Hello,

We build service robots and sell them through dealers to airports, shopping centres and public squares. Their cleaners walk full waste bins a long way. We want a self-driving carrier for one two-wheeled waste bin, 200 a year.

The bin is a 240 litre type to EN 840: 544 mm over its 210 mm wheels, 526 wide below the rim, 622 over the rim, 675 long and 1,165 high. Full, it weighs 110 kg. Some customers will set other goods on the deck, so that must carry 300 kg.

One person rolls a 50 kg bin on from the floor with at most 250 N; two may handle a full one. Anything they move by hand takes under 60 N. The carrier stays put meanwhile, and won't drive until it is closed. Closed, it holds a bin that rolls back with 300 N. Its guard takes 300 N downward from a hand.

It drives at 0.9 m/s or more, copes with short 1:12 slopes and with crests and hollows of 15 mm, and turns on the spot in a 1.2 m corridor. An emergency stop takes under 0.5 m on the level. A dead one can be pushed away. Closed, it is at most 750 wide, 1,000 long and 1,900 high, and weighs 75 kg without the bin. Expect wet floors and rain, but no hose.

It runs 8 hours at an average of 120 W from a 38.4 V battery. Our dock gives 43.8 V at 5 A through two level contacts, 104.5 and 127.5 mm above the floor. Dealers change battery and boards on site with hand tools.

Works cost should stay below €7,000. We are a sheet-metal and machining shop. Tooling for the whole product is limited to €10,000, and we have bench fixtures but no large welding jigs.

Regards,
Head of product

**Design reasoning**

**1. What the floor and the load ask**

- Full load is 300 kg plus about 86 kg of carrier, so 386 × 9.81 = 3,790 N.
- A 1:12 slope pulls with 3,790 × 0.083 = 314 N. On two 165 mm wheels that is 314 × 0.0825 / 2 = 13 N m each.
- A 110 kg bin is the ramp's load. The deck's 300 kg doesn't come over the ramp.

**2. Wheels in the middle, so that it turns in the corridor**

The drive axle lies 22 mm behind the middle of the base. The farthest point is then the sensor head, and the carrier turns in a circle of 1,024 mm. With the axle at the rear castors, the head would swing at a radius of 814 mm, far outside a 1.2 m corridor.

Each wheel is a bought hub motor with encoder and brake: 15 N m rated, 36 peak. Geared motors of this power reach about 150 mm inboard. Between the wheels are 412 mm, so two would leave 112 for a battery 200 wide.

**3. Six wheels that all stay on the floor**

With six wheels on a stiff frame, a hollow would leave the drive wheels hanging. So each drive wheel shares a rocker with a front castor: the wheel sits 127 mm behind the pivot and the castor 180 ahead.

- With the load in the middle, the rockers carry 325/430 of it, or 1,430 N a side: 840 N on the tyre and 590 N on the castor. Grip grows with payload, and the 1:12 slope asks a friction of about 0.2.
- The rocker is two arms on one pin. Together they swing 5° over a crest of 19 mm. In a hollow the wheel's arm goes on alone to 7°, which covers 17 mm, with the 2 mm that the body settles. A spring presses it down, with 96 N as fitted and 58 at full droop.
- One degree the other way, the castor's pad meets a rubber buffer under the frame, which limits pitching when it brakes.
- The pin sees 840 × 98 + 590 × 38 = 105 N m at its root. At 25 mm diameter that is 69 MPa, against a yield of 345 for S355 this thick. Its sharp shoulder, off-centre loads, shocks and fatigue have still to be worked out.

The rear castors stand 325 mm behind the middle, as far back as they can swivel inside the cover, so that a full bin on the ramp's hinge doesn't lift the nose.

**4. A frame that locates itself**

The battery, boards and computer sit in a tub between two upright walls. A welded tube frame would need a large jig, and a casting would break the tooling limit. Instead, S355 sheet 2.28 mm thick is laser cut with 20 mm tenons and slots, so the pieces hold each other for welding.

Outriggers carry the deck outside the tub, where the bin's wheels stand. The walls fork round a slot at the front for the low scanner.

**5. Getting a bin up 317 mm**

A powered lift adds a drive, guards and cost. A hand-folded ramp does the job.

- It is 748 mm long and lies at 25°. A 50 kg bin then asks 50 × 9.81 × 0.424 = 208 N along the slope.
- A 14° ramp would be 1.3 m long and stand about 1.6 m high when closed, in front of the bin's lid.
- At this length its upper end reaches the guard rail, where a sprung hook catches it. The closed ramp is the rear guard.
- Plate and ribs are aluminium. The ramp weighs about 9 kg, so it takes about 44 N at its edge. A steel plate of equal stiffness is 4.4 mm thick and brings this to about 80 N.
- The side ribs are solid, since the bin's wheels run over them. A full bin at mid-length puts 91 N m on each half, about 36 MPa in the rib against roughly 96 for welded 6061.

**6. Guard and mast round the bin**

The rail is 41.3 mm stainless tube, 1,048 mm above the floor. Between its sides are 565 mm for a bin 526 wide, and the bin's rim passes above it. The rail runs 230 mm past its rear posts, so a brace holds it near its end.

The mast puts the upper lidar between 1,627 and 1,690 mm, above the shut lid at 1,482.

**7. Stopping without pitching the bin**

There is a stop button at the rear and on each side. The drive slows at 1.3 m/s², so from 1 m/s it needs 1 / (2 × 1.3) = 0.38 m; then the brakes close and the drives' power is cut. Fully loaded that asks 386 × 1.3 × 0.0825 / 2 = 21 N m a wheel, inside the peak.

A switch in the ramp's catch keeps the drives braked while the ramp is open. Each brake has a latching hand release behind its tyre, for pushing a dead carrier.

**8. Power, leads and the dealer's access**

- 38.4 V × 25 Ah = 960 Wh, which is 8 hours at 120 W.
- Two brass strips meet the dock. Each charging inlet has a diode, so its contacts are dead when bare.
- A sealed hatch under the bin opens a well of 262 × 469 mm. The electronics tray, 258 wide over its feet, lifts out through it, then the battery.
- Leads run under the deck through edged windows in the bulkheads. Motor leads have slack for the rocker's swing. Mast leads run inside the tube, and the ramp switch's lead runs through the rail.

**How it is made**

- Frame: laser-cut and folded steel, mostly S355, with a turned pivot pin at each end of a sawn tube; welded and powder coated.
- Cover: a 5052 strip with rolled corners. A moulded shell would overrun the tooling limit.
- Front apron: drawn over a punch, a shaped tool that the budget has to cover.
- Rocker arms: milled from 6061 bar, since bores, groove and spring pocket need machining.
- Deck and ramp: laser-cut 6061, with sawn ribs.
- Rail and mast: 304 tube, bent, sawn and notched, then welded and passivated.
- Bought: hub motors, castors, battery, drive, computer, lidars, cameras, screen, buttons.

**Order of assembly**

1. Weld and coat frame, deck and ramp; weld and passivate the rail.
2. Bolt on the rear castors, then the rockers, and clamp in the motors from below.
3. Fit the apron, front sensors and cover.
4. Bolt rail and mast to the deck from below, then screw the deck down with ten screws.
5. Through the hatch fit switchgear, battery, tray and computer.
6. Fit ramp, catch and switch. Test stops, brakes and docking.

For service, the cover and front sensors need the deck lifted with the rail and ramp on it.

**Check against the brief**

| Target | Verdict |
|---|---|
| Bin fits | Met: 565 mm between the rails for 526, a ramp 566 wide for 544 over the wheels, and 13 mm from rim to mast |
| 300 kg on the deck | To be tested; pin 69 MPa |
| 50 kg bin under 250 N | To be tested: 208 N along the slope, but about 230 if pushed level, before rolling resistance. A full bin asks 458 N along the slope, so two people |
| Hand force under 60 N | Met for the ramp: about 44 N, without a damper. Let go past upright, it would fall on a foot or a child, so it needs a damper that works only on the way down. The hinge fills its notch in the deck, so the damper must sit beside the ramp, and its clearance from the bin is still to be drawn. The brake releases are to be tested |
| Stays put while loading | Missed for a full bin: pushed level near the hinge, it shoves the carrier with 110 × 9.81 × tan 25° = 503 N. The drive tyres carry 374 N of the carrier's weight, 186 more from the rockers' springs and 73 more because the motors sit right on them, less 39 through the bin's weight and push. That is 594 N, which asks a friction of 0.85. A 50 kg bin asks 229 / 615 = 0.37, still too much for some wet floors. The rear castors, which carry most of the bin there, need total locks that close as the ramp opens; that leaves about 0.3, to be tested on wet tile. The model below has none of this table's changes yet, and these locks and the ramp's damper hold up its release |
| Won't drive open | To be tested; the ramp switch keeps the drives braked |
| 300 N roll-back | To be tested; about 309 N at the hook |
| 300 N on the guard | To be tested; at the rail's end 300 × 402 = 121 N m about the rear post's foot, 147 MPa if that post takes it all |
| 0.9 m/s | Met: 12.2 rad/s × 0.0825 m = 1.0 |
| 1:12 slope | To be tested. The brakes hold 20 N m against 13. Climbing with rolling resistance takes about 16, just over the continuous rating, so only short slopes. At the slope's foot the drive wheels sit in a hollow of 303 × 307 / (12 × 610) = 12.7 mm, pressed down mostly by their springs; whether these must be stronger for a start there has to be worked out |
| 15 mm crest and hollow | Met in travel: 19 and 17. Grip in a hollow, where mostly the spring presses the wheel down, is to be tested |
| 1.2 m corridor | Met: 1,024 mm |
| Stop under 0.5 m | 0.38 by calculation; to be tested |
| Dead one can be pushed | Not shown: the brake releases free the wheels, but the push with a full bin has to be worked out and measured against 60 N |
| Size | Met: about 671 of 750 wide, 903 of 1,000 long, 1,690 of 1,900 high |
| 75 kg | Missed: an estimated 86, the price of a steel frame and a stiff ramp. Can you take that, a larger battery's 2.5 kg and what the damper and castor locks add, or shall we work out a lighter, dearer frame, rail and mast? The frame alone, about 18 kg, can't save the 86 + 2.5 − 75 = 13.5 kg or more. |
| 8 hours at 120 W | To be tested when new, missed later: 960 Wh gives just 8 hours, with no reserve for ageing. To last at 80% of its capacity the battery needs 960 / 0.8 = 1,200 Wh, so 32 Ah, and its room in the tub has to be worked out |
| Dock contacts | Met: strips centred at 104.5 and 127.5 mm |
| Rain, wet floors | To be tested. The base is open underneath, so the brakes must hold when wet too, and the service ports need a cap |
| Site service | Met for battery and boards, through the hatch: six screws, and a 262 mm well for the 258 mm tray |
| €7,000 | Not costed yet for 200 a year; this and the tooling must be before release. Served by the hand ramp, bought hub motors and mostly untooled sheet |
| €10,000 tooling | Not costed. Served by having no moulds or castings; the apron's punch and the mandrel for the side buttons' recesses come out of it. How bench fixtures can hold the rail and mast for welding is still to be worked out |

Still open: the ramp is rated for 110 kg and would yield near 300, so it needs a load plate, which isn't in the model yet. Lowered, it covers the rear stop button; the side ones stay free. A stop down a 1:12 slope can set the body on its front buffers. It asks 386 × (1.3 + 0.81) × 0.0825 / 2 = 34 N m a wheel, close to the peak of 36, so the grip and a gentler stop there have to be worked out.

design.py (build123d, millimetres) builds the pieces and their assembly, and ends with product, the parts list, where each made piece names the folder of its shop programs. Its other words: bodies: what moves as one, the first standing still; joins: how the copies of a body hold; joints: a tree, each at 0 in the pose drawn; stops: copies that meet at the end of a range; rolls: how it runs on the floor; springs: their two ends; cables: drawn only; order: each copy with the way it comes from, and how far; show: about six seconds of the product at work; along: threaded on before the wire is fixed; prop: only held or worked on; carries: the load of its use; yearly: how many are made in a year; spec: the ratings, loads, sizes and flows of such a product; drives: what moves each axis; tools: tool points with their payload. Part 1 of 5:

FILE: design.py
"""Self-driving carrier for a two-wheeled waste bin: x to its right, y forward to the mast, z up from the floor."""

import functools
import math

from build123d import *


# Stock: sheet in gauges, tube and bar in inches
THIN, MEDIUM, FRAME_T, HEAVY, PLATE_T = 1.21, 1.9, 2.28, 2.66, 3.04
SKIN_T = HEAVY
BEND_R = {MEDIUM: 2, FRAME_T: 2.5, HEAVY: 3}  # inside radius for each thickness
CLEAR = {3: 3.4, 4: 4.5, 5: 5.5, 6: 6.6, 8: 9}  # clearance holes, ISO 273
CLINCH_HOLE = {4: 5.4, 5: 6.4, 6: 8.7}
FLOAT_HOLE = {6: 9, 8: 11}  # under flanged heads and wide washers, where the thread is in a weldment
PITCH = {3: 0.5, 4: 0.7, 5: 0.8, 6: 1, 8: 1.25, 10: 1.5}
GAP, FIT, SEAM = 0.3, 0.5, 2.5  # between cut edges; round what is let into a bent piece; between the cover and the welded frame
WELD_GAP, WELD_LAND = 0.1, 4
VENT = 3  # lets the air out of a tube that is welded shut

# Fasteners by thread size: across and high, then a screw's key
CAP_HEADS = {4: (7, 4, 3), 5: (8.5, 5, 4), 6: (10, 6, 5), 8: (13, 8, 6), 10: (16, 10, 8)}  # ISO 4762
BUTTON_HEADS = {3: (5.7, 1.65, 2), 4: (7.6, 2.2, 2.5), 5: (9.5, 2.75, 3), 6: (10.5, 3.3, 4)}  # ISO 7380
HEAD_FLANGE = (13.6, 1.2)  # M6, ISO 7380-2
WIDE_WASHERS = {8: (24, 8.4, 2), 10: (40, 10.5, 2.5)}  # across, bore and thickness: M8 to ISO 7093; M10 a mudguard washer, wider than the castor arm's bore
GRUB = (4, 8, 2)  # ISO 4026: thread, length and key
NUTS = {4: (7, 3.2), 8: (13, 6.8), 12: (18, 10.8), 22: (25, 3)}
THIN_NUT_H = 6  # M12, ISO 4035
NYLON_RING = {4: 1.8, 8: 2.4}  # ISO 10511
CLINCH_NUTS = {4: (7.9, 2), 5: (8.7, 2), 6: (11, 4)}

# Plan of the base
LENGTH, WIDTH, DECK_Z, HEIGHT = 804, 590, 317, 1690
REAR_R, FRONT_R, BOW_R, BOW_ANGLE = 90, 120, 1500, 7
BOW_Y = LENGTH / 2 - BOW_R
REAR_CORNER = (WIDTH / 2 - REAR_R, REAR_R - LENGTH / 2)
FRONT_CORNER = (WIDTH / 2 - FRONT_R, BOW_Y + (BOW_R - FRONT_R - (WIDTH / 2 - FRONT_R) * math.sin(math.radians(BOW_ANGLE))) / math.cos(math.radians(BOW_ANGLE)))

# Deck
DECK_EDGE = 20
DECK_T = 4.76
UNDER_DECK = DECK_Z - DECK_T
NOTCH_X = REAR_CORNER[0]
SIDE_SCREW_X, SIDE_SCREW_Y = 172, (-265, -45, 170)
END_SCREW_X, END_SCREW_Y = 50, (-296, 274)
HATCH_X, HATCH_Y, HATCH_R, HATCH_SEAM = 158, (-272, 225), 20, 2  # under the bin
WELL_X, WELL_Y, WELL_R = 131, (-258, 211), 12  # the frame's opening under the hatch
SEAL_OUT, HATCH_FOAM, HATCH_GROOVE = 6, (6, 3), (8, 2)  # from the opening's edge to the seal's middle; wide and high
HATCH_SCREW_X, HATCH_SCREW_Y, JACK_Y, JACK_D = 148, (-245, -20, 198), -220, 6
RIM_SEAL = (12, 21)

# Cover, lights and front slot
SKIN_IN, SKIRT_Z, SKIN_TOP = 1, 48, 294.5
SKIN_X, SKIN_Y = WIDTH / 2 - SKIN_IN, SKIN_IN - LENGTH / 2
SKIN_FLANGE, SEAM_Y, DRIP_TOP = 26, 250, 289
LENS_H, LENS_IN, LENS_W = 15, 0.5, 24
LENS_Z = SKIN_TOP - LENS_H
REAR_LENS_X, REAR_LENS_Y, FRONT_LENS_Y = 169, -287, 228
FRONT_LENS_ANGLE = 5  # where it ends on the bow
SHELF_W, LENS_SCREW_IN = 44, 15
REAR_LENS_SCREWS, FRONT_LENS_SCREWS = (0, -55), (0, 70)  # angles round the corner
STRIP_H, STRIP_T, STRIP_Z, LIGHT_WALL_IN = 10, 2, LENS_Z + LENS_H / 2, 34  # LED strip, and the wall that it is stuck on
SLOT_Y, SLOT_LOW, SLOT_TOP, SLOT_R = 67, 78, 195, 9
CEILING_TOP = SLOT_TOP + THIN
APRON_TOP, APRON_RUN, APRON_R = 150, 60, 6
APRON_UNDER = APRON_TOP - MEDIUM
APRON_SCREWS = [(x, y) for x in (118, -118) for y in (100, 195)]
DRIVER_HOLE = 12

# Rear face, as (x, z)
PANEL_Z = 201
WINDOW_X, RECESS_X, RECESS_W, RECESS_H, RECESS_DEEP = -115, 115, 118, 66, 21
POWER_X, REAR_STOP_X = 92, 145
DISPLAY_Z, DISPLAY_W, DISPLAY_H = 188, 62, 41
USB_X, SERVICE_X, PORT_Z, USB_SCREWS = -133, -95, 140, 29
USB_SIZE, SERVICE_SIZE, PORT_DEEP = (15, 8), (10, 12), 20
SOCKET_AT, SOCKET_D, SOCKET_CAP, BARREL_L = (-89, 60), 12, (16, 2), 20
CONTACT_Z, CONTACT_L, CONTACT_W, CONTACT_PROUD, CONTACT_EDGE = (127.5, 104.5), 90, 14, 4, 3
CONTACT_T, CONTACT_SCREW_X, CONTACT_THREAD, COLLAR = 10.4, 25, 6.5, 2.5
TERMINAL_RING, TERMINAL_BARREL, TERMINAL_REACH, TERMINAL_WAY = (8.5, 4.3, 0.8), (4.9, 14), 7, (22, 11)
EYE_X, EYE_Z, EYE_RING, EYE_D, EYE_SEAT = 15, 73, 26, 20, -2
BACK_T, STUD_L, STUD_FLANGE, STUD_HOLE = 9, 16, (12, 1.2), 5  # backings behind the cover and their weld studs
DOCK_Z, DOCK_W, DOCK_H = 100, 130, 90
DOCK_STUDS = [(x, DOCK_Z + z) for x in (-55, 55) for z in (-35, 35)]
STAY_X, STAY_FOOT, STAY_Z, STAY_SCREW_X = 80, (-356, -332), (95, 147), 50
WINDOW_STUDS = [(WINDOW_X + x, PANEL_Z + z) for x in (-52, 52) for z in (-43, 43)]
DISPLAY_STUDS = [(0, DISPLAY_Z + z) for z in (-30, 30)]
GRILLE_Z, GRILLE_PITCH, GRILLE_SLOT, GRILLE_DEEP = -20, (28, 5), (26, 2), 2
SPEAKER, SPEAKER_AT, SPEAKER_PITCH = (40, 18), (-GRILLE_PITCH[0] / 2, GRILLE_Z), 33  # on the radio window
RECEIVER, RECEIVER_AT, RECEIVER_PITCH = (34, 24, 12), (28, 14), 44
ANTENNA, ANTENNA_AT = (45, 12, 1), (-28, 20)
SIDE_STOP_Y, SIDE_STOP_Z, CUP_D, CUP_DEEP, CUP_R = -233, 192, 54, 21, 3
STOP_D, STOP_COLLAR, STOP_HEAD, STOP_RISE, STOP_TRAVEL, STOP_DEEP = 16, (20, 5), (30, 14), 27, 4, 28
POWER_D, POWER_HEAD, POWER_KEY, POWER_TRAVEL, POWER_DEEP = 22, (25, 2.2), 17, 3, 30
STOP_HOLE, POWER_HOLE, TAG = STOP_D + 0.2, POWER_D + 0.2, (2.8, 0.5, 6)

# Frame
TUB_X, TUB_Z, TOP_X, LEDGE_W, TUB_REAR, TUB_FRONT = 135, 42, 183, 28, -312, 302
TUB_FLOOR, TUB_INSIDE, UNDER_TOP = TUB_Z + FRAME_T, TUB_X - FRAME_T - WELD_GAP, UNDER_DECK - FRAME_T
CROSS_Y, END_Y = (-185, SLOT_Y - THIN - FRAME_T / 2), (-280, 289)
FLOOR_FRONT, PRONG_Y, PRONG_Z, TAIL_Z = 130, (205, 305), 105, 185  # the walls rise over the front castors, and slope down to the rear beam
MEMBER_Z, RIB_TIP_Z, CROSS_X, END_X = 244, 290, 263, 240
TENON_W, TENON_L, TENON_PLAY = 20, FRAME_T - GAP, 0.2  # laser-cut tenons and slots hold the frame's pieces for welding
FLOOR_TENON_Y, TOP_TENON_Y, LOW_TENON_Z, WEB_TENON_Z, RIB_TENON_Z = (-230, -100, 30), (-294, 260), 70, 260, 290
WAY_W, WAY_H, WAY_Z, TRIM_WALL, TRIM_LEG = 220, 38, 280, 1, 4  # cable window in each bulkhead, and its edging
TAB_X, TAB_W, TAB_L, TAB_SCREW = 277, 20, 26, 16
GROMMET_HOLE, GROMMET_BORE, GROMMET_FLANGE, GROMMET_BARB = 40, 32, (48, 2.2), (1.3, 3)

# Castors
REAR_CASTOR = (205, -325)  # as far back as it can swivel inside the cover
CASTOR_D, CASTOR_W, CASTOR_H, CASTOR_TRAIL = 75, 30, 100, 30
CASTOR_PLATE, CASTOR_HOLES, CASTOR_CORNER = (95, 70, 3), (73, 45), 7
CASTOR_RACE, CASTOR_RACE_H, CASTOR_HUB, CASTOR_T, CASTOR_BOLT = 60, 9, 36, 3, 8
BEAM_W, BEAM_H, BEAM_X, BEAM_END, BEAM_WINDOW, BEAM_WINDOW_Y = 76, 32, 253, 11, (200, 24), -313

# Hub motors: 15 N m is 16 kPa in the air gap; each brake holds 20 N m, and 300 kg on a 1:12 slope asks 13
WHEEL_D, WHEEL_W, TRACK, AXLE_Y = 165, 62, 474, -22
AXLE_Z = WHEEL_D / 2
AXLE_D, AXLE_FLATS, AXLE_BORE, AXLE_WAY = 25, 22, 11, 7
RIM_D, RIM_BORE, RIM_WALL, RIM_SCREWS = 145, 135, 4, 138
STATOR_D, STATOR_W, STATOR_YOKE, SLOTS, POLES, AIR_GAP = 123, 40, 86, 27, 30, 0.5
INNER_BEARING, OUTER_BEARING, BEARING_AT = (25, 47, 12), (15, 32, 9), (-24, 16)  # 6005 and 6002
BRAKE_D, BRAKE_FIELD, BRAKE_PLATES, BRAKE_GAP, BRAKE_DISC, BRAKE_HUB, BRAKE_OUTLET = 110, 16, (4, 3, 3), 0.15, 94, 44, (58, 34)
RELEASE_RING, RELEASE_ARM, RELEASE_T, RELEASE_IN, RELEASE_PLAY = (100, 8), (112, 14), 3, 1.5, 0.1  # each brake's hand lever: across and wall; long and wide
RELEASE_GRIP, RELEASE_AT, RELEASE_SWING = (10, 102), 90, 25  # it points astern, and is pulled down by so many degrees
MOTOR_LEADS = {"brake": (-11, 4), "feedback": (0, 4.5), "phases": (12, 7)}  # ahead of the axle, and diameter

# Rockers, each of two arms on one pin. The swing arm's nose lies on the castor arm's pad, so the two share the pin's load between a drive wheel and
# a front castor, and the tyres' grip grows with the load. A degree higher the pad meets the frame: braking can't pitch the body further, and it then
# stands on its front castors. In a deeper hollow the swing arm goes on alone, pressed by its spring.
ARM_W, ARM_AXLE, ARM_CASTOR, ARM_SPRING, ARM_TAIL, ARM_NOSE = 35, 127, 180, 210, 232, 128  # from the pivot
ARM_BACK, ARM_WAIST, ARM_KEEL, ARM_KEEL_R, ARM_R, TAIL_H, NOSE_H = 22, 30, 27, 25, 12, 15.5, 17.5  # over the axle, over and under the pivot
ARM_BUMP, ARM_DIVE, ARM_DROOP = 5, 1, 7  # degrees: over a crest of 19 mm between the castors, to the frame's stop, and into a hollow of 17
PIVOT_Y, PIVOT_Z = AXLE_Y + ARM_AXLE, 64
PIVOT_TUBE_D, PIVOT_TUBE_WALL, PIVOT_TUBE_X = 1.5 * IN, 3, TUB_X + 1
PIN_D, PIN_PLAY, PIN_COLLAR, PIN_SPIGOT, PIN_THREAD, PIN_HOLLOW = 25, 0.04, (37.7, 3), (31.7, 30), 21, (22, 26)
BUSH_OD, BUSH_L, BUSH_FLANGE, BUSH_PRESS = 32, 20, (39, 3.5), 0.04  # bushes come oversize for an H7 bore
CASTOR_BUSH_L, SHIM, CASTOR_ARM_R, CASTOR_ARM_L = 32, (35, 25, 1), 23, 230  # the shim, to DIN 988, parts the two arms' bushes
CASTOR_ARM_W = CASTOR_BUSH_L - BUSH_FLANGE[1]
PIN_X, PIN_L = PIVOT_TUBE_X + PIN_COLLAR[1], ARM_W + 2 * BUSH_FLANGE[1] + SHIM[2] + CASTOR_BUSH_L + GAP
ARM_X, CASTOR_ARM_X = PIN_X + BUSH_FLANGE[1] + (ARM_W + GAP) / 2, PIN_X + PIN_L - (CASTOR_ARM_W + GAP) / 2
KEEPER, KEEPER_HOLE, KEEPER_AT = (6, 45), 16, (77, 26)  # a dowel holds the castor arm up when the robot is lifted; radius and angle
KEEPER_SEAT = KEEPER[0] - 0.02  # reamed under size, so that the m6 dowel is a press fit
GROOVE_W, GROOVE_R, CLAMP_GAP, CAP_T, CAP_L, CAP_SCREWS, CAP_THREAD = AXLE_D + 0.1, 6.5, 1, 15.88, 56, (18, 38), 17
CLAMP_Z = AXLE_Z - AXLE_FLATS / 2 + CLAMP_GAP - PIVOT_Z  # the arm's underside at the axle and the tail, over the pivot
CASTOR_PAD_T, PAD_TONGUE = 4.76, 22
NOSE_Z, ARM_NECK = CASTOR_H + CASTOR_PAD_T - PIVOT_Z, ARM_CASTOR - CASTOR_PLATE[0] / 2 - PAD_TONGUE - WELD_LAND
FRONT_CASTOR = (CASTOR_ARM_X - CASTOR_HOLES[1] / 2, PIVOT_Y + ARM_CASTOR)
FRONT_BEAM, FRONT_BEAM_X, BUFFER = (3 / 4 * IN, 1.5, 2), 183, (42, 15, 6)  # square tube: across, wall and corner; the rubber under each end
BUFFER_Z = round(PIVOT_Z + NOSE_Z + (ARM_CASTOR + BUFFER[1] / 2) * math.tan(math.radians(ARM_DIVE)), 1)
FRONT_BEAM_Z = BUFFER_Z + BUFFER[2] + FRONT_BEAM[0] / 2
SPRING_OD, SPRING_WIRE, SPRING_COILS, SPRING_FREE, SPRING_FITTED = 30, 2.5, 13, 145, 80  # 96 N as fitted and 58 at full droop, for grip when empty and in hollows
POCKET_D, POCKET_DEEP, TAIL_HOLE, SPRING_WASHER = 31, 7, 19, (30, 17, 3)
SPRING_Y, SPRING_Z = PIVOT_Y - ARM_SPRING, PIVOT_Z + CLAMP_Z + TAIL_H - POCKET_DEEP + SPRING_WASHER[2]
SEAT_Z, SEAT_W, SEAT_L, SEAT_H = SPRING_Z + SPRING_FITTED, 56, 48, 44
ROD_D, ROD_THREAD, BUMP_D, BUMP_WALL = 12.7, 16, 22, 5.25
_BUMP, _DROOP = math.radians(ARM_BUMP), math.radians(ARM_DROOP)
ROD_Y = PIVOT_Y - ARM_SPRING * math.cos(_BUMP)
ROD_L = round(SEAT_Z - PIVOT_Z - CLAMP_Z / math.cos(_DROOP) + (PIVOT_Y - ROD_Y + WIDE_WASHERS[8][0] / 2) * math.tan(_DROOP), 1)
BUMP_L = round(SEAT_Z - PIVOT_Z - (SPRING_Z - PIVOT_Z) / math.cos(_BUMP) - (PIVOT_Y - ROD_Y + BUMP_D / 2) * math.tan(_BUMP), 1)

# Battery and electronics
BATTERY, BATTERY_Y = (200, 220, 145), -55
PAD, PAD_WINDOW, PAD_R, PAD_T, PAD_SQUEEZE = (190, 210), (160, 180), 10, 6, 2
BATTERY_Z = TUB_FLOOR + PAD_T - PAD_SQUEEZE
TRAY_TOP = BATTERY_Z + BATTERY[2] + PAD_T - PAD_SQUEEZE + MEDIUM
BATTERY_R, BATTERY_BAND, BATTERY_GAP, TRAY_FOOT, TRAY_LIP = 8, (3, 12), 2, 25, 22
TRAY_X = BATTERY[0] / 2 + BATTERY_GAP + MEDIUM
TRAY_SCREWS, TRAY_WINDOW, TRAY_NOTCH = (236, 170), (120, 80), 10
BOARD, BOARD_Y, BOARD_HOLES, STANDOFF_L = (180, 100, 1.6), -110, (170, 90), 10
BOARD_Z, BOARD_MIDDLE_HOLES = TRAY_TOP - MEDIUM + STANDOFF_L, 60
REAR_HEADERS = ("receiver", "socket", "supply", "left eye", "display", "strips", "right eye", "power", "coil", "rear stop")
FRONT_HEADERS = {"router": -64, "battery": -30, "can": -15, "serial": 15, "computer": 30, "enable": 44, "ramp": 57}
HEADERS = {  # on the board, from its middle
    **{name: (15 * i - 67.5, -42) for i, name in enumerate(REAR_HEADERS)},
    **{f"{hand} {name}": (x, y) for hand, x in (("right", 82), ("left", -82)) for name, y in (("stop", -22), ("rear light", -6), ("front light", 12))}, "link": (36, -5),
    **{name: (x, 42) for name, x in FRONT_HEADERS.items()}}
HEADER, SUPPLY_HEADER = (3.96, 7), (7.2, 16)  # pitch and height: JST VH and XT60
LANE_Z, BEND = 284, 3.2  # cables bend to so many diameters
SERVO, SERVO_Y, SERVO_HOLES, SERVO_PORT_Z = (150, 97, 31), 0, (166, 80), 17
LEAD_Z = TRAY_TOP + SERVO_PORT_Z
FUSE, FUSE_AT, FUSE_HOLES, FUSE_POSTS = (62, 30, 20), (-60, -225), 84, 30
LINK_FUSE, LINK_FUSE_AT, LINK_FUSE_HOLES, LINK_FUSE_POSTS = (40, 16, 18), (107, -222), 52, 24  # it lies fore and aft beside the contactor
CONTACTOR, CONTACTOR_AT, CONTACTOR_HOLES, CONTACTOR_POSTS = (48, 40, 56), (55, -225), 72, 22
BATTERY_PORT_Z, BATTERY_HANDLE, POST = 110, (110, 70, 22), (14, 14)
PHASE_PLUG, BATTERY_PLUG, BATTERY_PLUG_IN, BATTERY_POLES = (20, 10), (36, 16), 18, 16  # MR60 and SB50
EAR, EAR_T, PLUG, PLUG_IN, PLUG_GRIP, BOOT = 6, 2, (11, 9), 6, 0.04, 4
COMPUTER, COMPUTER_Y, COMPUTER_HOLES = (150, 110, 45), 140, (168, 80)
ROUTER, ROUTER_AT, ROUTER_HOLES = (80, 50, 24), (-55, 232), 96
SCANNER, SCANNER_Y, SCANNER_HOLES, SCANNER_D, SCANNER_DROP = (60, 60, 30), 333, (76, 40), 54, 36
CAMERA, CAMERA_HOLES, CAMERA_Z, CAMERA_ANGLE = (90, 25, 25), 45, 245, 3.6
PANE, PANE_TAPE = (100, 36, 2), (6, 2.3)
PANE_R = BOW_R - SKIN_IN - SKIN_T - PANE_TAPE[1]  # its front, from the bow's centre
CAMERA_R = PANE_R - PANE[2] - SEAM - CAMERA[1]  # its back
CAMERA_WINDOW, CAMERA_PLUG, BRACKET_W, BRACKET_FOOT, BRACKET_STUDS = (84, 20), 16, 64, 32, (40, 20)

# Ramp, measured from its hinge; it is rated for a full bin of 110 kg (EN 840), and plate and ribs yield at about the deck's 300
HINGE_Y, HINGE_Z, RAMP_LEAN = -394, 308, 5.5
KNUCKLE_D, KNUCKLE_WALL, KNUCKLE_X = 7 / 8 * IN, 2, 168
JOURNAL_D, JOURNAL_PLAY, JOURNAL_L, STUB_L, STUB_D = 12, 0.25, 20, 25, 17.9
STUB_COLLAR = 48  # the welds end so far inside the tongue's edges, where the plate is bent most and has to keep its temper
LUG_W, LUG_BUSH, LUG_TAIL, LUG_SCREWS = 34, (14, 15, 20, 1), 70, (32, 56)
LUG_X = KNUCKLE_X + GAP + LUG_BUSH[3]
RAMP_W, RAMP_FROM, RAMP_TO, RAMP_R, TONGUE_FROM, TONGUE_R = 566, 25, 748, 28, -3, 10
RAMP_FACE, RAMP_T = KNUCKLE_D / 2, 6.35
RIB_H, RIB_W, CROSS_RIB_W, RIB_WALL, RIB_R = 5 / 8 * IN, 3 / 4 * IN, 1 * IN, 2, 2.5
RIB_X, RIB_FROM, RIB_TO, SPINE_FROM, PLUG_T = 238, 96, 678, 51, 2
SPINE_TO = 711
LATCH_EAR, LATCH_EAR_R, CHAIN_SLOT, CHAIN_SLOT_AT = (320, 680, 702), 4, (22, 5), 620  # out, from and to; deep and wide
NOTCH_Y = HINGE_Y + 19
DRIP_Y, DRIP_Z, DRIP_SLOPE = -414, 292, 9
RAMP_DOWN = 120.6  # degrees to the floor

# Guard rail
RAIL_D, RAIL_X, RAIL_Z, RAIL_R, RAIL_END, MAST_Y = 13 / 8 * IN, 303, 1048, 120, -302, 348
TUBE_WALL, END_PLUG_L, END_SPIGOT_L, END_SPIGOT_D = 1.5, 36, 8, 37.9
POST_D, BRACE_D, FOOT_H = 9 / 8 * IN, 1 * IN, 10
RAIL_NOTCH, POST_NOTCH, MAST_NOTCH = 41.5, POST_D, 63.7
UPRIGHT_X, RAKED_FOOT, RAKED_TOP_Y, BRACE_Y, BRACE_Z = 176, (271, 100), -72, -260, 880
CHAIN_Y, STUD_D, STUD_NECK, STUD_HEAD = -245, 7, 7.5, (12, 3)
CHAIN_WIRE, CHAIN_PITCH, CHAIN_W, CHAIN_LINKS = 4, 32, 16, 7

# The ramp's snap catch, under the right rail end; its sizes run from the hook's pivot, square to the raised ramp and along it
LATCH_AT, LATCH_T, LATCH_LOW, LATCH_FRONT, LATCH_SCREWS, LATCH_THREAD = (58, 696), 12.7, -16, 11, (7, 21), 11  # the pivot from the hinge
HOOK_T, HOOK_BORE, HOOK_R, HOOK_TOP, HOOK_LIFT = 7.94, 6.1, 11, 20, 14  # it lifts by so many degrees
HOOK_BITE, HOOK_PLAY, HOOK_TIP, HOOK_LEAD, HOOK_NOSE = 8, 1, 3, 35, 5  # the lead-in's angle
HOOK_STOP, HOOK_PIN, HOOK_PIN_HEAD, HOOK_PIN_THREAD = 12, (6, 10), (10, 4.5, 3), (5, 9.5)  # shoulder screw to ISO 7379
HOOK_FLOAT = 1.1  # along the shoulder, so that a hook of thick plate still swings freely once it is coated
HOOK_X, HOOK_PIN_SUNK = RAIL_X - (LATCH_T + HOOK_FLOAT + HOOK_T) / 2, HOOK_PIN[1] - HOOK_T - HOOK_FLOAT
HOOK_SPRING, HOOK_SPRING_AT, HOOK_SPRING_LEAN = (6, 0.6, 10, 26, 20), (-26, 18), 8  # across, wire, coils, free and fitted: 4 N
LATCH_FACE = RAMP_FACE + RAMP_T - LATCH_AT[0]  # where the ramp stops
SWITCH, SWITCH_SCREWS, SWITCH_LEAD = (28, 16, 10), (-9.5, 7), 3
SWITCH_GAP = 1.5  # 2.5 with the ramp lying on the hook; the switch is sure of 4
SWITCH_AT = (LATCH_FACE + SWITCH_GAP + SWITCH[0] / 2, -6)
SWITCH_WAY, SWITCH_WAY_AT = 6, (RAIL_X + 9.5, RAIL_END + 30)  # its short lead goes up into the rail's open end
PLUG_BORE, PLUG_HOLLOW, END_CAP, END_CAP_PLAY, GRUB_AT = 25, (32, 38), (2, 10), 0.1, (8, 145)  # right plug, left plug; the cap's head and spigot; from the end, and degrees from the top
LEAD_PLUG, LEAD_SOCKET, LEAD_SOCKET_Y = (8, 5), (10, 7, 16), -190  # there it is coupled to the lead from the board
MAST_WAY = 32  # nearly the rail's bore, so that a draw tape runs on into the mast

# Mast and head
MAST_D, MAST_FOOT_H, MAST_BOLTS = 2.5 * IN, IN / 2, 44
HEAD_W, HEAD_L, HEAD_R, HEAD_EDGE, HEAD_Y, HEAD_Z, HEAD_TOP = 156, 192, 52, 6, 393, 1552, 1627
HEAD_WALL, HEAD_ROOF, HEAD_RIM, HEAD_SCREW_IN, HEAD_THREAD = 4, 6, 2, 9, 11
LIDAR_D, LIDAR_BASE, LIDAR_CAP, LIDAR_Y = 84, 11, 5, 352
LIDAR_BOLTS, LIDAR_WAY = 60, 20
HEAD_CAMERA_Y = 458
SCREEN, SCREEN_GLASS, SCREEN_Z = (190, 45, 130), (165, 100, 2), 1260
SCREEN_PLATE, VESA = (100, 130), 75  # VESA 75
SCREEN_BAY, SCREEN_BAY_TOP, SCREEN_PORT_DEEP = (56, 70, 26), 9, 18  # in its back, for its plug and the bend of its lead
SCREEN_WAY_Z, GLASS_BED, GLASS_SQUEEZE = -45, 1.5, 0.3
CORD_HOLE, CORD_SQUEEZE, CORD_L, CORD_FLANGE, CORD_WAY, CORD_PITCH = 24, 0.8, 20, (29, 1.5), 4.3, 7  # grips for the mast's leads

# Bin, from the deck up; rows are z, half width, rear, front, rear radius, front radius
BIN_LOWER = [(8, 231, -245, 156, 30, 60), (638, 242, -262, 205, 30, 60)]
BIN_SHOULDER = [BIN_LOWER[1], (680, 253, -276, 231, 45, 60), (712, 260, -284, 244, 57, 60), (745, 262, -287, 248, 60, 60)]
BIN_UPPER = [BIN_SHOULDER[-1], (1079, 263, -288, 249, 60, 60)]
BIN_RIM = [(1024, 311, -319, 303, 82, 130), (1068, 311, -319, 303, 82, 130), (1079, 300, -309, 290, 74, 120)]
BIN_WALL = 4
BIN_BEVEL = ((243, -146), (185, -275))
GUSSET_Y, GUSSET_T, GUSSET_Z, GUSSET_X = (-160, -26, 108), 20, 912, (278, 309)
BIN_AXLE_Y, BIN_AXLE_D, BIN_WHEEL_D, BIN_WHEEL_X, BIN_WHEEL_W, ARCH_R, ARCH_X = -212, 22, 210, 212, 60, 162, 200
LID_Y, LID_Z, LID_BARREL, LID_PIN, LID_X, LID_LUG_X = -358, 1064, 26, 12, 194, 245
LID_SKIRT = [(1079, 288, -299, 278, 72, 110), (1114, 275, -292, 262, 66, 102)]
LID_DOME = [LID_SKIRT[1], (1130, 247, -268, 236, 62, 95), (1143, 203, -215, 190, 55, 80), (1152, 150, -110, 115, 45, 60)]
LID_BAND = [(-290, 1119), (-225, 1145), (-150, 1159), (-37, 1165), (55, 1160)]
LID_POCKET = [(-296, 1118), (-225, 1136), (-140, 1148), (-35, 1153)]
BAND_X, POCKET_X, GRIP_X, GRIP_Y = 186, 125, 150, 128
LID_OPEN = 240

LOW, HIGH = (Align.CENTER, Align.CENTER, Align.MIN), (Align.CENTER, Align.CENTER, Align.MAX)
SIDES = (1, -1)  # right, left
FAR = 1000


def polar(centre, r, angle):
    return (centre[0] + r * math.cos(math.radians(angle)), centre[1] + r * math.sin(math.radians(angle)))


def grid(centre, pitch):
    """The corners of a hole pattern; a single pitch gives two holes along x."""
    dx, dy = pitch if isinstance(pitch, tuple) else (pitch, 0)
    return [(centre[0] + i * dx / 2, centre[1] + j * dy / 2) for i in (-1, 1) for j in ((-1, 1) if dy else (0,))]


def both_sides(points):
    return [(side * x, y) for side in SIDES for x, y in points]


def on_bow(angle):
    """A frame at the bow's centre whose y axis looks out through the bow, so many degrees to the right."""
    return Location((0, BOW_Y, 0), (0, 0, -angle))


def base_outline(inset, z=0):
    """Round corners and a bowed front."""
    rear_r, front_r, bow_r = REAR_R - inset, FRONT_R - inset, BOW_R - inset
    with BuildSketch(Plane.XY.offset(z)) as outline:
        with BuildLine():
            Line((0, inset - LENGTH / 2), polar(REAR_CORNER, rear_r, -90))
            CenterArc(REAR_CORNER, rear_r, -90, 90)
            Line(polar(REAR_CORNER, rear_r, 0), polar(FRONT_CORNER, front_r, 0))
            CenterArc(FRONT_CORNER, front_r, 0, 90 - BOW_ANGLE)
            Line(polar(FRONT_CORNER, front_r, 90 - BOW_ANGLE), polar((0, BOW_Y), bow_r, 90 - BOW_ANGLE))
            mirror(about=Plane.YZ)
            CenterArc((0, BOW_Y), bow_r, 90 - BOW_ANGLE, 2 * BOW_ANGLE)
        make_face()
    return outline.sketch


def band(outer, inner, z=0):
    return base_outline(outer, z) - base_outline(inner, z)


def plan_outline(x, ends, r, grown=0):
    rear, front = ends
    with BuildSketch() as outline:
        with Locations((0, (rear + front) / 2)):
            RectangleRounded(2 * (x + grown), front - rear + 2 * grown, r + grown)
    return outline.sketch


def hatch_outline(grown=0):
    return plan_outline(HATCH_X, HATCH_Y, HATCH_R, grown)


def well_outline(grown=0):
    return plan_outline(WELL_X, WELL_Y, WELL_R, grown)


def seal_track(wide):
    return well_outline(SEAL_OUT + wide / 2) - well_outline(SEAL_OUT - wide / 2)


def light_zone(front, z=0, gap=0):
    """The part of the plan that the right front or right rear light takes."""
    with BuildSketch(Plane.XY.offset(z)) as zone:
        if front:
            angle = 90 - FRONT_LENS_ANGLE - math.degrees(gap / BOW_R)
            inner, outer = polar((0, BOW_Y), BOW_R - FRONT_R, angle), polar((0, BOW_Y), BOW_R + FRONT_R, angle)
            Polygon((inner[0], FRONT_LENS_Y + gap), (WIDTH, FRONT_LENS_Y + gap), (WIDTH, outer[1]), outer, inner, align=None)
        else:
            with Locations((REAR_LENS_X + gap, REAR_LENS_Y - gap)):
                Rectangle(WIDTH, WIDTH, align=(Align.MIN, Align.MAX))
    return zone.sketch


def lens_screws(front):
    corner, r, angles = (FRONT_CORNER, FRONT_R, FRONT_LENS_SCREWS) if front else (REAR_CORNER, REAR_R, REAR_LENS_SCREWS)
    return [polar(corner, r - LENS_SCREW_IN, angle) for angle in angles]


def bent(path, t, plane):
    """The section of a bent sheet: one face follows the path, and the metal lies to the left of it."""
    points = [Vector(p) for p in path]
    ways = [(b - a).normalized() for a, b in zip(points, points[1:])]
    lefts = [Vector(-way.Y, way.X) for way in ways]
    other = [p + (a + b) * (t / (1 + a.dot(b))) for p, a, b in zip(points, [lefts[0], *lefts], [*lefts, lefts[-1]])]
    with BuildSketch(plane) as section:
        Polygon(*points, *reversed(other), align=None)
        for p, q, a, b in zip(points[1:], other[1:], ways, ways[1:]):
            inside, outside = (q, p) if a.cross(b).Z > 0 else (p, q)
            fillet(section.vertices().sort_by_distance(outside)[0], BEND_R[t] + t)
            fillet(section.vertices().sort_by_distance(inside)[0], BEND_R[t])
    return section.sketch


def ring(d, wall, plane=Plane.XY):
    with BuildSketch(plane) as section:
        Circle(d / 2)
        Circle(d / 2 - wall, mode=Mode.SUBTRACT)
    return section.sketch


def across(y):
    """The upright plane at y, with sketch axes x and z; it faces the rear."""
    return Plane.XZ.offset(-y)


def along(x):
    """The upright plane at x, with sketch axes y and z; it faces right."""
    return Plane.YZ.offset(x)


# Hole patterns that two pieces share
DECK_SCREWS = both_sides([(SIDE_SCREW_X, y) for y in SIDE_SCREW_Y] + [(END_SCREW_X, y) for y in END_SCREW_Y])
HATCH_SCREWS = both_sides([(HATCH_SCREW_X, y) for y in HATCH_SCREW_Y])
JACK_HOLES = both_sides([(HATCH_SCREW_X, JACK_Y)])
STAY_SCREWS = both_sides([(STAY_SCREW_X, sum(STAY_FOOT) / 2)])
HINGE_SCREWS = both_sides([(LUG_X + LUG_W / 2, HINGE_Y + y) for y in LUG_SCREWS])
POST_FEET = both_sides([(UPRIGHT_X, MAST_Y), RAKED_FOOT])
MAST_SCREWS = [polar((0, 0), MAST_BOLTS / 2, angle) for angle in range(45, 360, 90)]
LIDAR_SCREWS = [polar((0, 0), LIDAR_BOLTS / 2, angle) for angle in range(45, 360, 90)]
SKIN_SCREWS = both_sides([(TAB_X, y + TAB_SCREW - FRAME_T / 2) for y in CROSS_Y])
TRAY_FEET = grid((0, BATTERY_Y), TRAY_SCREWS)
BOARD_SCREWS = grid((0, 0), BOARD_HOLES) + [(0, side * BOARD_MIDDLE_HOLES / 2) for side in SIDES]
SWITCHGEAR_SCREWS = grid(FUSE_AT, FUSE_HOLES) + grid(CONTACTOR_AT, CONTACTOR_HOLES) + [polar(LINK_FUSE_AT, LINK_FUSE_HOLES / 2, side * 90) for side in SIDES]
CAMERA_PLACES = [on_bow(side * CAMERA_ANGLE) * Pos(0, CAMERA_R, 0) for side in SIDES]
BRACKET_SEATS = [tuple((place * Pos(x, y)).position)[:2] for place in CAMERA_PLACES for x, y in grid((0, -BRACKET_STUDS[1]), BRACKET_STUDS[0])]
UNIT_STUDS = grid((0, COMPUTER_Y), COMPUTER_HOLES) + grid(ROUTER_AT, ROUTER_HOLES) + grid((0, SCANNER_Y), SCANNER_HOLES)
CEILING_STUDS = UNIT_STUDS + BRACKET_SEATS
_HEAD_CORNER = polar((HEAD_W / 2 - HEAD_R, HEAD_L / 2 - HEAD_R), HEAD_R - HEAD_SCREW_IN, 45)
HEAD_SCREWS = grid((0, 0), (round(2 * _HEAD_CORNER[0]), round(2 * _HEAD_CORNER[1])))
RAMP_PLACE = Location((0, HINGE_Y, HINGE_Z), (-RAMP_LEAN, 0, 0))
LATCH_PLACE = RAMP_PLACE * Pos(RAIL_X, *LATCH_AT)
HOOK_STOP_AT = polar((0, 0), HOOK_STOP, 90 - HOOK_LIFT / 2)
HOOK_SEAT = Location((0, *HOOK_SPRING_AT), (-HOOK_SPRING_LEAN, 0, 0))
HOOK_PLACE = Pos(HOOK_X - RAIL_X) * LATCH_PLACE
SWITCH_PLACE = LATCH_PLACE * Plane((LATCH_T / 2, *SWITCH_AT), (0, 1, 0), (1, 0, 0)).location
GRUB_AXIS = Location((RAIL_X, RAIL_END + GRUB_AT[0], RAIL_Z), (0, GRUB_AT[1], 0))
RAIL_PLUGS = [Plane((side * RAIL_X, RAIL_END, RAIL_Z), (1, 0, 0), (0, -1, 0)).location for side in SIDES]


def raked_line(side=1):
    """The raked post's axis, from its foot to the rail."""
    foot, top = Vector(side * RAKED_FOOT[0], RAKED_FOOT[1], DECK_Z), Vector(side * RAIL_X, RAKED_TOP_Y, RAIL_Z)
    return foot + Vector(0, 0, FOOT_H), top


def brace_line(side=1):
    foot, top = raked_line(side)
    return foot + (top - foot) * ((BRACE_Z - foot.Z) / (top.Z - foot.Z)), Vector(side * RAIL_X, BRACE_Y, RAIL_Z)


def strut_frame(start, end):
    """x runs along the strut, and the rail's axis lies in the xz plane."""
    way = (end - start).normalized()
    return Plane(start, way, Vector(0, 1, 0) - way * way.Y)


def local_way(frame, way):
    return Vector(frame.x_dir.dot(way), frame.y_dir.dot(way), frame.z_dir.dot(way)).normalized()


# ---------------------------------------------------------------- Frame


def make_tub_floor():
    """Lies between the walls, and carries the battery and the switchgear.."""
    rear = END_Y[0] - WELD_LAND
    with BuildPart() as floor:
        with BuildSketch():
            with Locations((0, rear)):
                Rectangle(2 * TUB_INSIDE, FLOOR_FRONT - rear, align=(Align.CENTER, Align.MIN))
            with Locations(*[(0, y) for y in FLOOR_TENON_Y]):
                Rectangle(2 * (TUB_INSIDE + TENON_L), TENON_W)
            with Locations(*TRAY_FEET):
                Circle(CLINCH_HOLE[5] / 2, mode=Mode.SUBTRACT)
            with Locations(*SWITCHGEAR_SCREWS):
                Circle(CLINCH_HOLE[4] / 2, mode=Mode.SUBTRACT)
        extrude(amount=FRAME_T)
    return floor.part


def make_right_wall():
    """The frame's backbone: it stands in the rear castors' beam and forks round the front slot, with a ledge for the apron.."""
    slot, low, (knee, front) = SLOT_Y - THIN, TUB_Z - WELD_LAND, PRONG_Y
    relief = APRON_UNDER - FRAME_T - BEND_R[FRAME_T] - 2
    web, lip, beam = CASTOR_H + HEAVY, CASTOR_H + BEAM_H + GAP, REAR_CASTOR[1] + BEAM_W / 2 + WELD_GAP
    tail, heel = (REAR_CASTOR[1] + way * (BEAM_W / 2 - HEAVY - WELD_GAP) for way in (-1, 1))
    with BuildPart() as wall:
        with BuildSketch(along(TUB_X)):
            Polygon((beam, low), (FLOOR_FRONT + WELD_LAND, low), (knee, PRONG_Z), (front, PRONG_Z), (front, relief), (slot, relief), (slot, CEILING_TOP), (TUB_FRONT, CEILING_TOP),
                    (TUB_FRONT, UNDER_TOP), (TUB_REAR, UNDER_TOP), (TUB_REAR, TAIL_Z), (tail, lip), (tail, web + WELD_LAND), (tail + WELD_LAND, web), (heel - WELD_LAND, web),
                    (heel, web + WELD_LAND), (heel, lip), (beam, lip), align=None)
            with Locations(*[(y, UNDER_TOP) for y in TOP_TENON_Y], (REAR_CASTOR[1], web)):
                Rectangle(TENON_W, 2 * TENON_L)
            with Locations((slot, (relief + CEILING_TOP) / 2)):
                Circle((CEILING_TOP - relief) / 2, mode=Mode.SUBTRACT)
            with Locations((AXLE_Y, LEAD_Z), (SIDE_STOP_Y, SIDE_STOP_Z)):
                Circle(GROMMET_HOLE / 2, mode=Mode.SUBTRACT)
            with Locations((PIVOT_Y, PIVOT_Z)):
                Circle((PIVOT_TUBE_D + TENON_PLAY) / 2, mode=Mode.SUBTRACT)
            with Locations((FRONT_CASTOR[1], FRONT_BEAM_Z)):
                RectangleRounded(FRONT_BEAM[0] + TENON_PLAY, FRONT_BEAM[0] + TENON_PLAY, FRONT_BEAM[2], mode=Mode.SUBTRACT)
            with Locations(*[(y, TUB_Z + FRAME_T / 2) for y in FLOOR_TENON_Y]):
                Rectangle(TENON_W + TENON_PLAY, FRAME_T + TENON_PLAY, mode=Mode.SUBTRACT)
            with Locations(*[(y, z) for y in CROSS_Y + END_Y for z in (WEB_TENON_Z, RIB_TENON_Z)], (END_Y[0], LOW_TENON_Z), (CROSS_Y[1], LOW_TENON_Z)):
                Rectangle(FRAME_T + TENON_PLAY, TENON_W + TENON_PLAY, mode=Mode.SUBTRACT)
            with Locations(*grid((ROD_Y, SEAT_Z - SEAT_H / 2), SEAT_W - HEAVY)):
                Rectangle(HEAVY + TENON_PLAY, TENON_W + TENON_PLAY, mode=Mode.SUBTRACT)
        extrude(amount=-FRAME_T)
        ledge = [(TUB_X, relief - 1), (TUB_X, APRON_UNDER), (TUB_X - LEDGE_W, APRON_UNDER)]
        extrude(bent(ledge, FRAME_T, across(front)), front - slot - WELD_GAP, dir=(0, -1, 0))
        with Locations(*[(x, y, APRON_UNDER) for x, y in APRON_SCREWS if x > 0]):
            Hole(CLINCH_HOLE[6] / 2, FRAME_T)
    return wall.part


def make_left_wall():
    with BuildPart() as wall:
        mirror(make_right_wall(), Plane.YZ)
    return wall.part


def make_top_plate():
    """Roofs the tub. All the deck's and the hatch's nuts are in this one flat sheet, and the hatch seals on it.."""
    with BuildPart() as plate:
        with BuildSketch():
            add(plan_outline(TOP_X, (TUB_REAR, TUB_FRONT), WELD_LAND))
            add(well_outline(), mode=Mode.SUBTRACT)
            with Locations(*both_sides([(TUB_X - FRAME_T / 2, y) for y in TOP_TENON_Y])):
                Rectangle(FRAME_T + TENON_PLAY, TENON_W + TENON_PLAY, mode=Mode.SUBTRACT)
            with Locations(*DECK_SCREWS, *HATCH_SCREWS):
                Circle(CLINCH_HOLE[6] / 2, mode=Mode.SUBTRACT)
            with Locations(*both_sides([(ARM_X, ROD_Y)])):  # for the key, and to drain the hatch's seam into the wheel wells
                Circle(DRIVER_HOLE / 2, mode=Mode.SUBTRACT)
        extrude(amount=FRAME_T)
    return plate.part


def bulkhead(to_floor, under_hatch):
    """A web between the tub's walls, with its tenons and its cable window."""
    low = TUB_FLOOR if to_floor else MEMBER_Z
    with BuildPart() as web:
        with BuildSketch(Plane.XZ) as outline:
            with Locations((0, (low + UNDER_TOP) / 2)):
                Rectangle(2 * TUB_INSIDE, UNDER_TOP - low)
            if to_floor:
                chamfer(outline.vertices().group_by(Axis.Y)[0], WELD_LAND)
            if under_hatch:
                with Locations((0, UNDER_TOP)):
                    Rectangle(2 * (WELL_X - FIT), 2 * FRAME_T)
            with Locations((0, WEB_TENON_Z), *[(0, LOW_TENON_Z)] * to_floor):
                Rectangle(2 * (TUB_INSIDE + TENON_L), TENON_W)
            with Locations((0, WAY_Z)):
                SlotOverall(WAY_W, WAY_H, mode=Mode.SUBTRACT)
        extrude(amount=FRAME_T / 2, both=True)
    return web.part


def make_tail_bulkhead():
    """Closes the tub's rear against splash.."""
    return bulkhead(to_floor=True, under_hatch=False)


def make_rear_bulkhead():
    """Ties the tub's walls between the rear outriggers.."""
    return bulkhead(to_floor=False, under_hatch=True)


def make_main_bulkhead():
    """Closes the tub at the root of the front slot, and takes the rockers' side loads.."""
    return bulkhead(to_floor=True, under_hatch=True)


def make_end_bulkhead():
    """Ties the tub's walls under the front of the deck.."""
    return bulkhead(to_floor=False, under_hatch=False)


def deck_rib(*tip):
    """A web outside the tub's right wall, let in under the top plate, from the corners of its outer end."""
    beside = TOP_X + 1
    with BuildSketch(Plane.XZ) as web:
        Polygon((TUB_X, MEMBER_Z), (beside, MEMBER_Z), *tip, (beside, UNDER_DECK), (beside, UNDER_TOP), (TUB_X, UNDER_TOP), align=None)
        with Locations((TUB_X, RIB_TENON_Z)):
            Rectangle(2 * TENON_L, TENON_W)
    return web.sketch


def make_right_outrigger():
    """Carries the deck's overhang, and the cover on its tab.."""
    tip, seat, back = TAB_X + TAB_W / 2, SKIN_TOP - SKIN_T, -FRAME_T / 2
    relief = seat - FRAME_T - BEND_R[FRAME_T] - 2
    with BuildPart() as outrigger:
        extrude(deck_rib((tip, relief - TAB_W), (tip, relief), (CROSS_X, relief), (CROSS_X, UNDER_DECK)), FRAME_T / 2, both=True)
        extrude(bent([(back + TAB_L, seat), (back, seat), (back, relief - 1)], FRAME_T, along(TAB_X)), TAB_W / 2, both=True)
        with Locations((TAB_X, back + TAB_SCREW, seat)):
            Hole(CLINCH_HOLE[6] / 2, FRAME_T)
    return outrigger.part


def make_left_outrigger():
    with BuildPart() as outrigger:
        mirror(make_right_outrigger(), Plane.YZ)
    return outrigger.part


def make_corner_rib():
    with BuildPart() as corner_rib:
        extrude(deck_rib((END_X, RIB_TIP_Z), (END_X, UNDER_DECK)), FRAME_T / 2, both=True)
    return corner_rib.part

def make_castor_beam():
    """A channel under the walls' tails, with a rear castor under each end.."""
    x, y = REAR_CASTOR
    with BuildPart() as beam:
        extrude(bent([(-BEAM_W / 2, BEAM_H), (-BEAM_W / 2, 0), (BEAM_W / 2, 0), (BEAM_W / 2, BEAM_H)], HEAVY, Plane.YZ), BEAM_X, both=True)
        with BuildSketch(Plane.XZ):
            Polygon((-BEAM_X, 0), (BEAM_X, 0), (BEAM_X, BEAM_END), (x, BEAM_H), (-x, BEAM_H), (-BEAM_X, BEAM_END), align=None)
        extrude(amount=BEAM_W, both=True, mode=Mode.INTERSECT)
        with BuildSketch():
            with Locations((0, BEAM_WINDOW_Y - y)):
                SlotOverall(*BEAM_WINDOW)
            with Locations(*both_sides(grid((x, 0), CASTOR_HOLES))):
                Circle(CLEAR[8] / 2)
            with Locations((0, -y)), Locations(*STAY_SCREWS):
                Circle(FLOAT_HOLE[6] / 2)
            with GridLocations(2 * TUB_X - FRAME_T, 0, 2, 1):
                Rectangle(FRAME_T + TENON_PLAY, TENON_W + TENON_PLAY)
        extrude(amount=HEAVY, mode=Mode.SUBTRACT)
    return beam.part


def make_front_beam():
    """Goes through both walls, over the front castors: it carries the body's nose when the robot brakes hard or crosses a hollow.."""
    wide, wall, r = FRONT_BEAM
    with BuildPart() as beam:
        with BuildSketch(Plane.YZ):
            RectangleRounded(wide, wide, r)
            RectangleRounded(wide - 2 * wall, wide - 2 * wall, r - wall, mode=Mode.SUBTRACT)
        extrude(amount=FRONT_BEAM_X, both=True)
    return beam.part


def make_pivot_tube():
    """Goes through both walls, with a rocker's pin in each end.."""
    with BuildPart() as tube:
        extrude(ring(PIVOT_TUBE_D, PIVOT_TUBE_WALL, Plane.YZ), PIVOT_TUBE_X, both=True)
        Cylinder(VENT / 2, PIVOT_TUBE_D, align=LOW, mode=Mode.SUBTRACT)
    return tube.part


def make_pivot_pin():
    """Welded into the pivot tube."""
    (collar_d, collar_t), (spigot_d, spigot_l) = PIN_COLLAR, PIN_SPIGOT
    with BuildPart() as pin:
        Cylinder(spigot_d / 2, collar_t + spigot_l, align=HIGH)
        Cylinder(collar_d / 2, collar_t, align=HIGH)
        Cylinder((PIN_D - PIN_PLAY) / 2, PIN_L, align=LOW)
        ends = pin.edges().group_by(Axis.Z)
        chamfer(ends[0] + ends[-1], 1)
        with Locations((0, 0, PIN_L)):
            tapped_hole(10, PIN_THREAD)
        with Locations((0, 0, -collar_t - spigot_l)):
            Cylinder(PIN_HOLLOW[0] / 2, PIN_HOLLOW[1], align=LOW, mode=Mode.SUBTRACT)
    return pin.part


def make_spring_seat():
    """A shelf with two gussets on the tub's wall, over the spring.."""
    y, root = SEAT_W / 2, TUB_X - ARM_X
    with BuildPart() as seat:
        extrude(bent([(y, -SEAT_H), (y, HEAVY), (-y, HEAVY), (-y, -SEAT_H)], HEAVY, along(root)), SEAT_L, dir=(1, 0, 0))
        with BuildSketch(Plane.XZ):
            Polygon((root + 15, -SEAT_H), (root + SEAT_L, -SEAT_H), (root + SEAT_L, -15), align=None)
        extrude(amount=SEAT_W, both=True, mode=Mode.SUBTRACT)
        with Locations((root, 0, -SEAT_H / 2)), GridLocations(0, SEAT_W - HEAVY, 1, 2):
            Box(2 * TENON_L, HEAVY, TENON_W)
        Hole(CLEAR[8] / 2)
    return seat.part


def make_slot_wall():
    """The back of the front slot, rounded into the cover at both sides."""
    x, back = SKIN_X - SKIN_T - SEAM, SLOT_Y - 2 * SLOT_R - 4
    with BuildPart() as wall:
        with BuildSketch(Plane.XY.offset(SLOT_LOW + 2)):
            with Locations((0, SLOT_Y)):
                RectangleRounded(2 * x, FAR, SLOT_R + THIN, align=(Align.CENTER, Align.MAX))
            with Locations((0, SLOT_Y - THIN)):
                RectangleRounded(2 * (x - THIN), FAR, SLOT_R, align=(Align.CENTER, Align.MAX), mode=Mode.SUBTRACT)
        extrude(amount=SLOT_TOP - SLOT_LOW - 2)
        split(bisect_by=across(back), keep=Keep.BOTTOM)
        with BuildSketch(across(SLOT_Y)):  # open under the apron
            low, high = x - 2 * SLOT_R, SKIN_X - APRON_RUN - SLOT_R
            Polygon((-low, SLOT_LOW), (low, SLOT_LOW), (high, APRON_UNDER), (-high, APRON_UNDER), align=None)
        extrude(amount=THIN, both=True, mode=Mode.SUBTRACT)
    return wall.part


def make_slot_ceiling():
    """Roofs the front slot, and carries the computer and the front sensors.."""
    with BuildPart() as ceiling:
        extrude(base_outline(SKIN_IN + SKIN_T + SEAM, SLOT_TOP), THIN)
        split(bisect_by=across(SLOT_Y - THIN), keep=Keep.BOTTOM)
        with Locations(*CEILING_STUDS):
            Hole(2)
        with Locations(*APRON_SCREWS, *both_sides(lens_screws(True))):
            Hole(DRIVER_HOLE / 2)
        with Locations((0, SCANNER_Y)):
            Hole(SCANNER_D / 2 + 1)
    return ceiling.part


# ---------------------------------------------------------------- Suspension


def arm_outline():
    """The swing arm from the side, with the pivot at the origin."""
    back, nose, tail, block = CLAMP_Z - CLAMP_GAP + AXLE_FLATS + ARM_BACK, NOSE_Z + NOSE_H, CLAMP_Z + TAIL_H, CAP_L / 2 + WELD_LAND
    bends = [(block - ARM_AXLE, CLAMP_Z), (ARM_NECK, NOSE_Z), (ARM_NOSE, nose), (ARM_NECK - ARM_R, nose), (0, ARM_WAIST), (block - ARM_AXLE, back), (-block - ARM_AXLE, back), (tail - back - block - ARM_AXLE, tail)]
    with BuildSketch(Plane.YZ) as side:
        Polygon((-ARM_TAIL, CLAMP_Z), bends[0], (0, -ARM_KEEL), bends[1], (ARM_NOSE, NOSE_Z), *bends[2:], (-ARM_TAIL, tail), align=None)
        fillet(side.vertices().group_by(Axis.Y)[0], ARM_KEEL_R)
        fillet([side.vertices().sort_by_distance(bend)[0] for bend in bends], ARM_R)
    return side.sketch


def make_swing_arm():
    """The motor's axle lies in its groove, the castor's pad under its nose and the spring in its tail.."""
    with BuildPart() as arm:
        extrude(arm_outline(), ARM_W / 2, both=True)
        with BuildSketch(Plane.YZ):
            Circle(BUSH_OD / 2)
            with Locations(polar((0, 0), *KEEPER_AT)):
                Circle(KEEPER_HOLE / 2)
            with Locations((-ARM_AXLE, CLAMP_Z)):
                RectangleRounded(GROOVE_W, 2 * (AXLE_FLATS - CLAMP_GAP), GROOVE_R)
        extrude(amount=ARM_W, both=True, mode=Mode.SUBTRACT)
        chamfer(arm.edges().filter_by(GeomType.CIRCLE).filter_by(lambda edge: abs(edge.radius - BUSH_OD / 2) < 0.01), 0.5)
        with Locations((0, -ARM_SPRING, CLAMP_Z + TAIL_H)):
            CounterBoreHole(TAIL_HOLE / 2, POCKET_D / 2, POCKET_DEEP)
        with Locations(Plane((0, -ARM_AXLE, CLAMP_Z)).reverse()), Locations(*grid((0, 0), CAP_SCREWS)):
            tapped_hole(6, CAP_THREAD)
    return arm.part


def castor_arm_outline():
    """The castor arm from the side: an eye round the pivot, and two tangents up to a level nose."""
    nose = NOSE_Z + NOSE_H
    bends = [(ARM_NECK, NOSE_Z), (CASTOR_ARM_L, nose), (ARM_NECK - ARM_R, nose)]
    under, over = (polar((0, 0), CASTOR_ARM_R, math.degrees(math.atan2(z, y) + way * math.acos(CASTOR_ARM_R / math.hypot(y, z)))) for way, (y, z) in zip((-1, 1), bends[::2]))
    with BuildSketch(Plane.YZ) as side:
        Polygon(under, bends[0], (CASTOR_ARM_L, NOSE_Z), *bends[1:], over, align=None)
        fillet([side.vertices().sort_by_distance(bend)[0] for bend in bends], ARM_R)
        Circle(CASTOR_ARM_R)
    return side.sketch


def keeper_spot():
    """The dowel stands at the top of its hole in the swing arm, and at the bottom at full droop."""
    return polar((0, 0), KEEPER_AT[0], KEEPER_AT[1] + ARM_DROOP / 2)


def make_castor_arm():
    """Swings outside the swing arm on the same pin, with the front castor and its pad under its nose.."""
    with BuildPart() as arm:
        extrude(castor_arm_outline(), CASTOR_ARM_W / 2, both=True)
        with Locations(Plane.YZ):
            Hole(BUSH_OD / 2)
            with Locations(keeper_spot()):
                Hole(KEEPER_SEAT / 2)
        chamfer(arm.edges().filter_by(GeomType.CIRCLE).filter_by(lambda edge: abs(edge.radius - BUSH_OD / 2) < 0.01), 0.5)
        with Locations((0, ARM_CASTOR)), GridLocations(0, CASTOR_HOLES[0], 1, 2):
            Hole(CASTOR_BOLT / 2)
    return arm.part


def make_axle_cap():
    """Presses the axle's flats into the arm's groove."""
    with BuildPart() as cap:
        with BuildSketch():
            RectangleRounded(ARM_W - 1, CAP_L, 4)
            with GridLocations(*CAP_SCREWS, 2, 2):
                Circle(CLEAR[6] / 2, mode=Mode.SUBTRACT)
        extrude(amount=CAP_T)
    return cap.part


def make_castor_pad():
    """Backs the front castor's plate beside the castor arm."""
    with BuildPart() as pad:
        with BuildSketch():
            with Locations((-PAD_TONGUE / 2, 0)):
                RectangleRounded(CASTOR_PLATE[0] + PAD_TONGUE, CASTOR_PLATE[1], CASTOR_CORNER)
            with GridLocations(*CASTOR_HOLES, 2, 2):
                Circle(CLEAR[8] / 2, mode=Mode.SUBTRACT)
        extrude(amount=CASTOR_PAD_T)
    return pad.part


def make_castor_buffer():
    """Stuck under the front beam, where the castor's pad meets it.."""
    with BuildPart() as buffer:
        Box(*BUFFER)
    return buffer.part


def make_guide_rod():
    """Hangs from the spring seat."""
    with BuildPart() as rod:
        Cylinder(ROD_D / 2, ROD_L, align=LOW)
        chamfer(rod.edges().filter_by(GeomType.CIRCLE), 0.5)
        for end in (Plane.XY.reverse(), Plane.XY.offset(ROD_L)):
            with Locations(end):
                tapped_hole(8, ROD_THREAD)
    return rod.part


def tapped_hole(d, depth):
    """A blind thread, with the tap drill running on three pitches further."""
    Cylinder(d / 2, depth, align=HIGH, mode=Mode.SUBTRACT)
    Cylinder(round(d - PITCH[d], 1) / 2, depth + 3 * PITCH[d], align=HIGH, mode=Mode.SUBTRACT)


def make_bump_sleeve():
    """Ends the arm's rise, and centres the spring.."""
    with BuildPart() as sleeve:
        extrude(ring(BUMP_D, BUMP_WALL), BUMP_L)
    return sleeve.part


def make_spring():
    """The room that the coil takes as fitted."""
    with BuildPart() as spring:
        extrude(ring(SPRING_OD, SPRING_WIRE), SPRING_FITTED)
    return spring.part


# ---------------------------------------------------------------- Battery and electronics


def make_electronics_tray():
    """Straps the battery down, and carries the control board and the servo drive."""
    x, y, low = TRAY_X, BATTERY[1] / 2, TUB_FLOOR - TRAY_TOP
    bend = BEND_R[MEDIUM] + MEDIUM
    with BuildPart() as tray:
        hat = [(x + TRAY_FOOT, low + MEDIUM), (x, low + MEDIUM), (x, 0), (-x, 0), (-x, low + MEDIUM), (-x - TRAY_FOOT, low + MEDIUM)]
        extrude(bent(hat, MEDIUM, Plane.XZ), y - bend, both=True)
        lip = y + BATTERY_GAP + MEDIUM
        extrude(bent([(lip, -TRAY_LIP), (lip, 0), (-lip, 0), (-lip, -TRAY_LIP)], MEDIUM, Plane.YZ), x - 3 * bend, both=True)
        with BuildSketch(Plane.YZ):
            with Locations((0, low / 2)):
                RectangleRounded(*TRAY_WINDOW, 15)
            with Locations((0, low)):  # the feet pass on both sides of the motors' leads
                Rectangle(TRAY_WINDOW[0], 2 * TRAY_NOTCH)
        extrude(amount=WIDTH, both=True, mode=Mode.SUBTRACT)
        with GridLocations(*TRAY_SCREWS, 2, 2):
            Hole(CLEAR[5] / 2)
        with Locations((0, BOARD_Y - BATTERY_Y)), Locations(*BOARD_SCREWS):
            Hole(2.1)  # clinch standoffs
        with Locations(*grid((0, SERVO_Y - BATTERY_Y), SERVO_HOLES)):
            Hole(2)  # clinch studs
    return tray.part


def make_battery_pad():
    with BuildPart() as pad:
        with BuildSketch():
            RectangleRounded(*PAD, PAD_R)
            RectangleRounded(*PAD_WINDOW, PAD_R, mode=Mode.SUBTRACT)
        extrude(amount=PAD_T)
    return pad.part
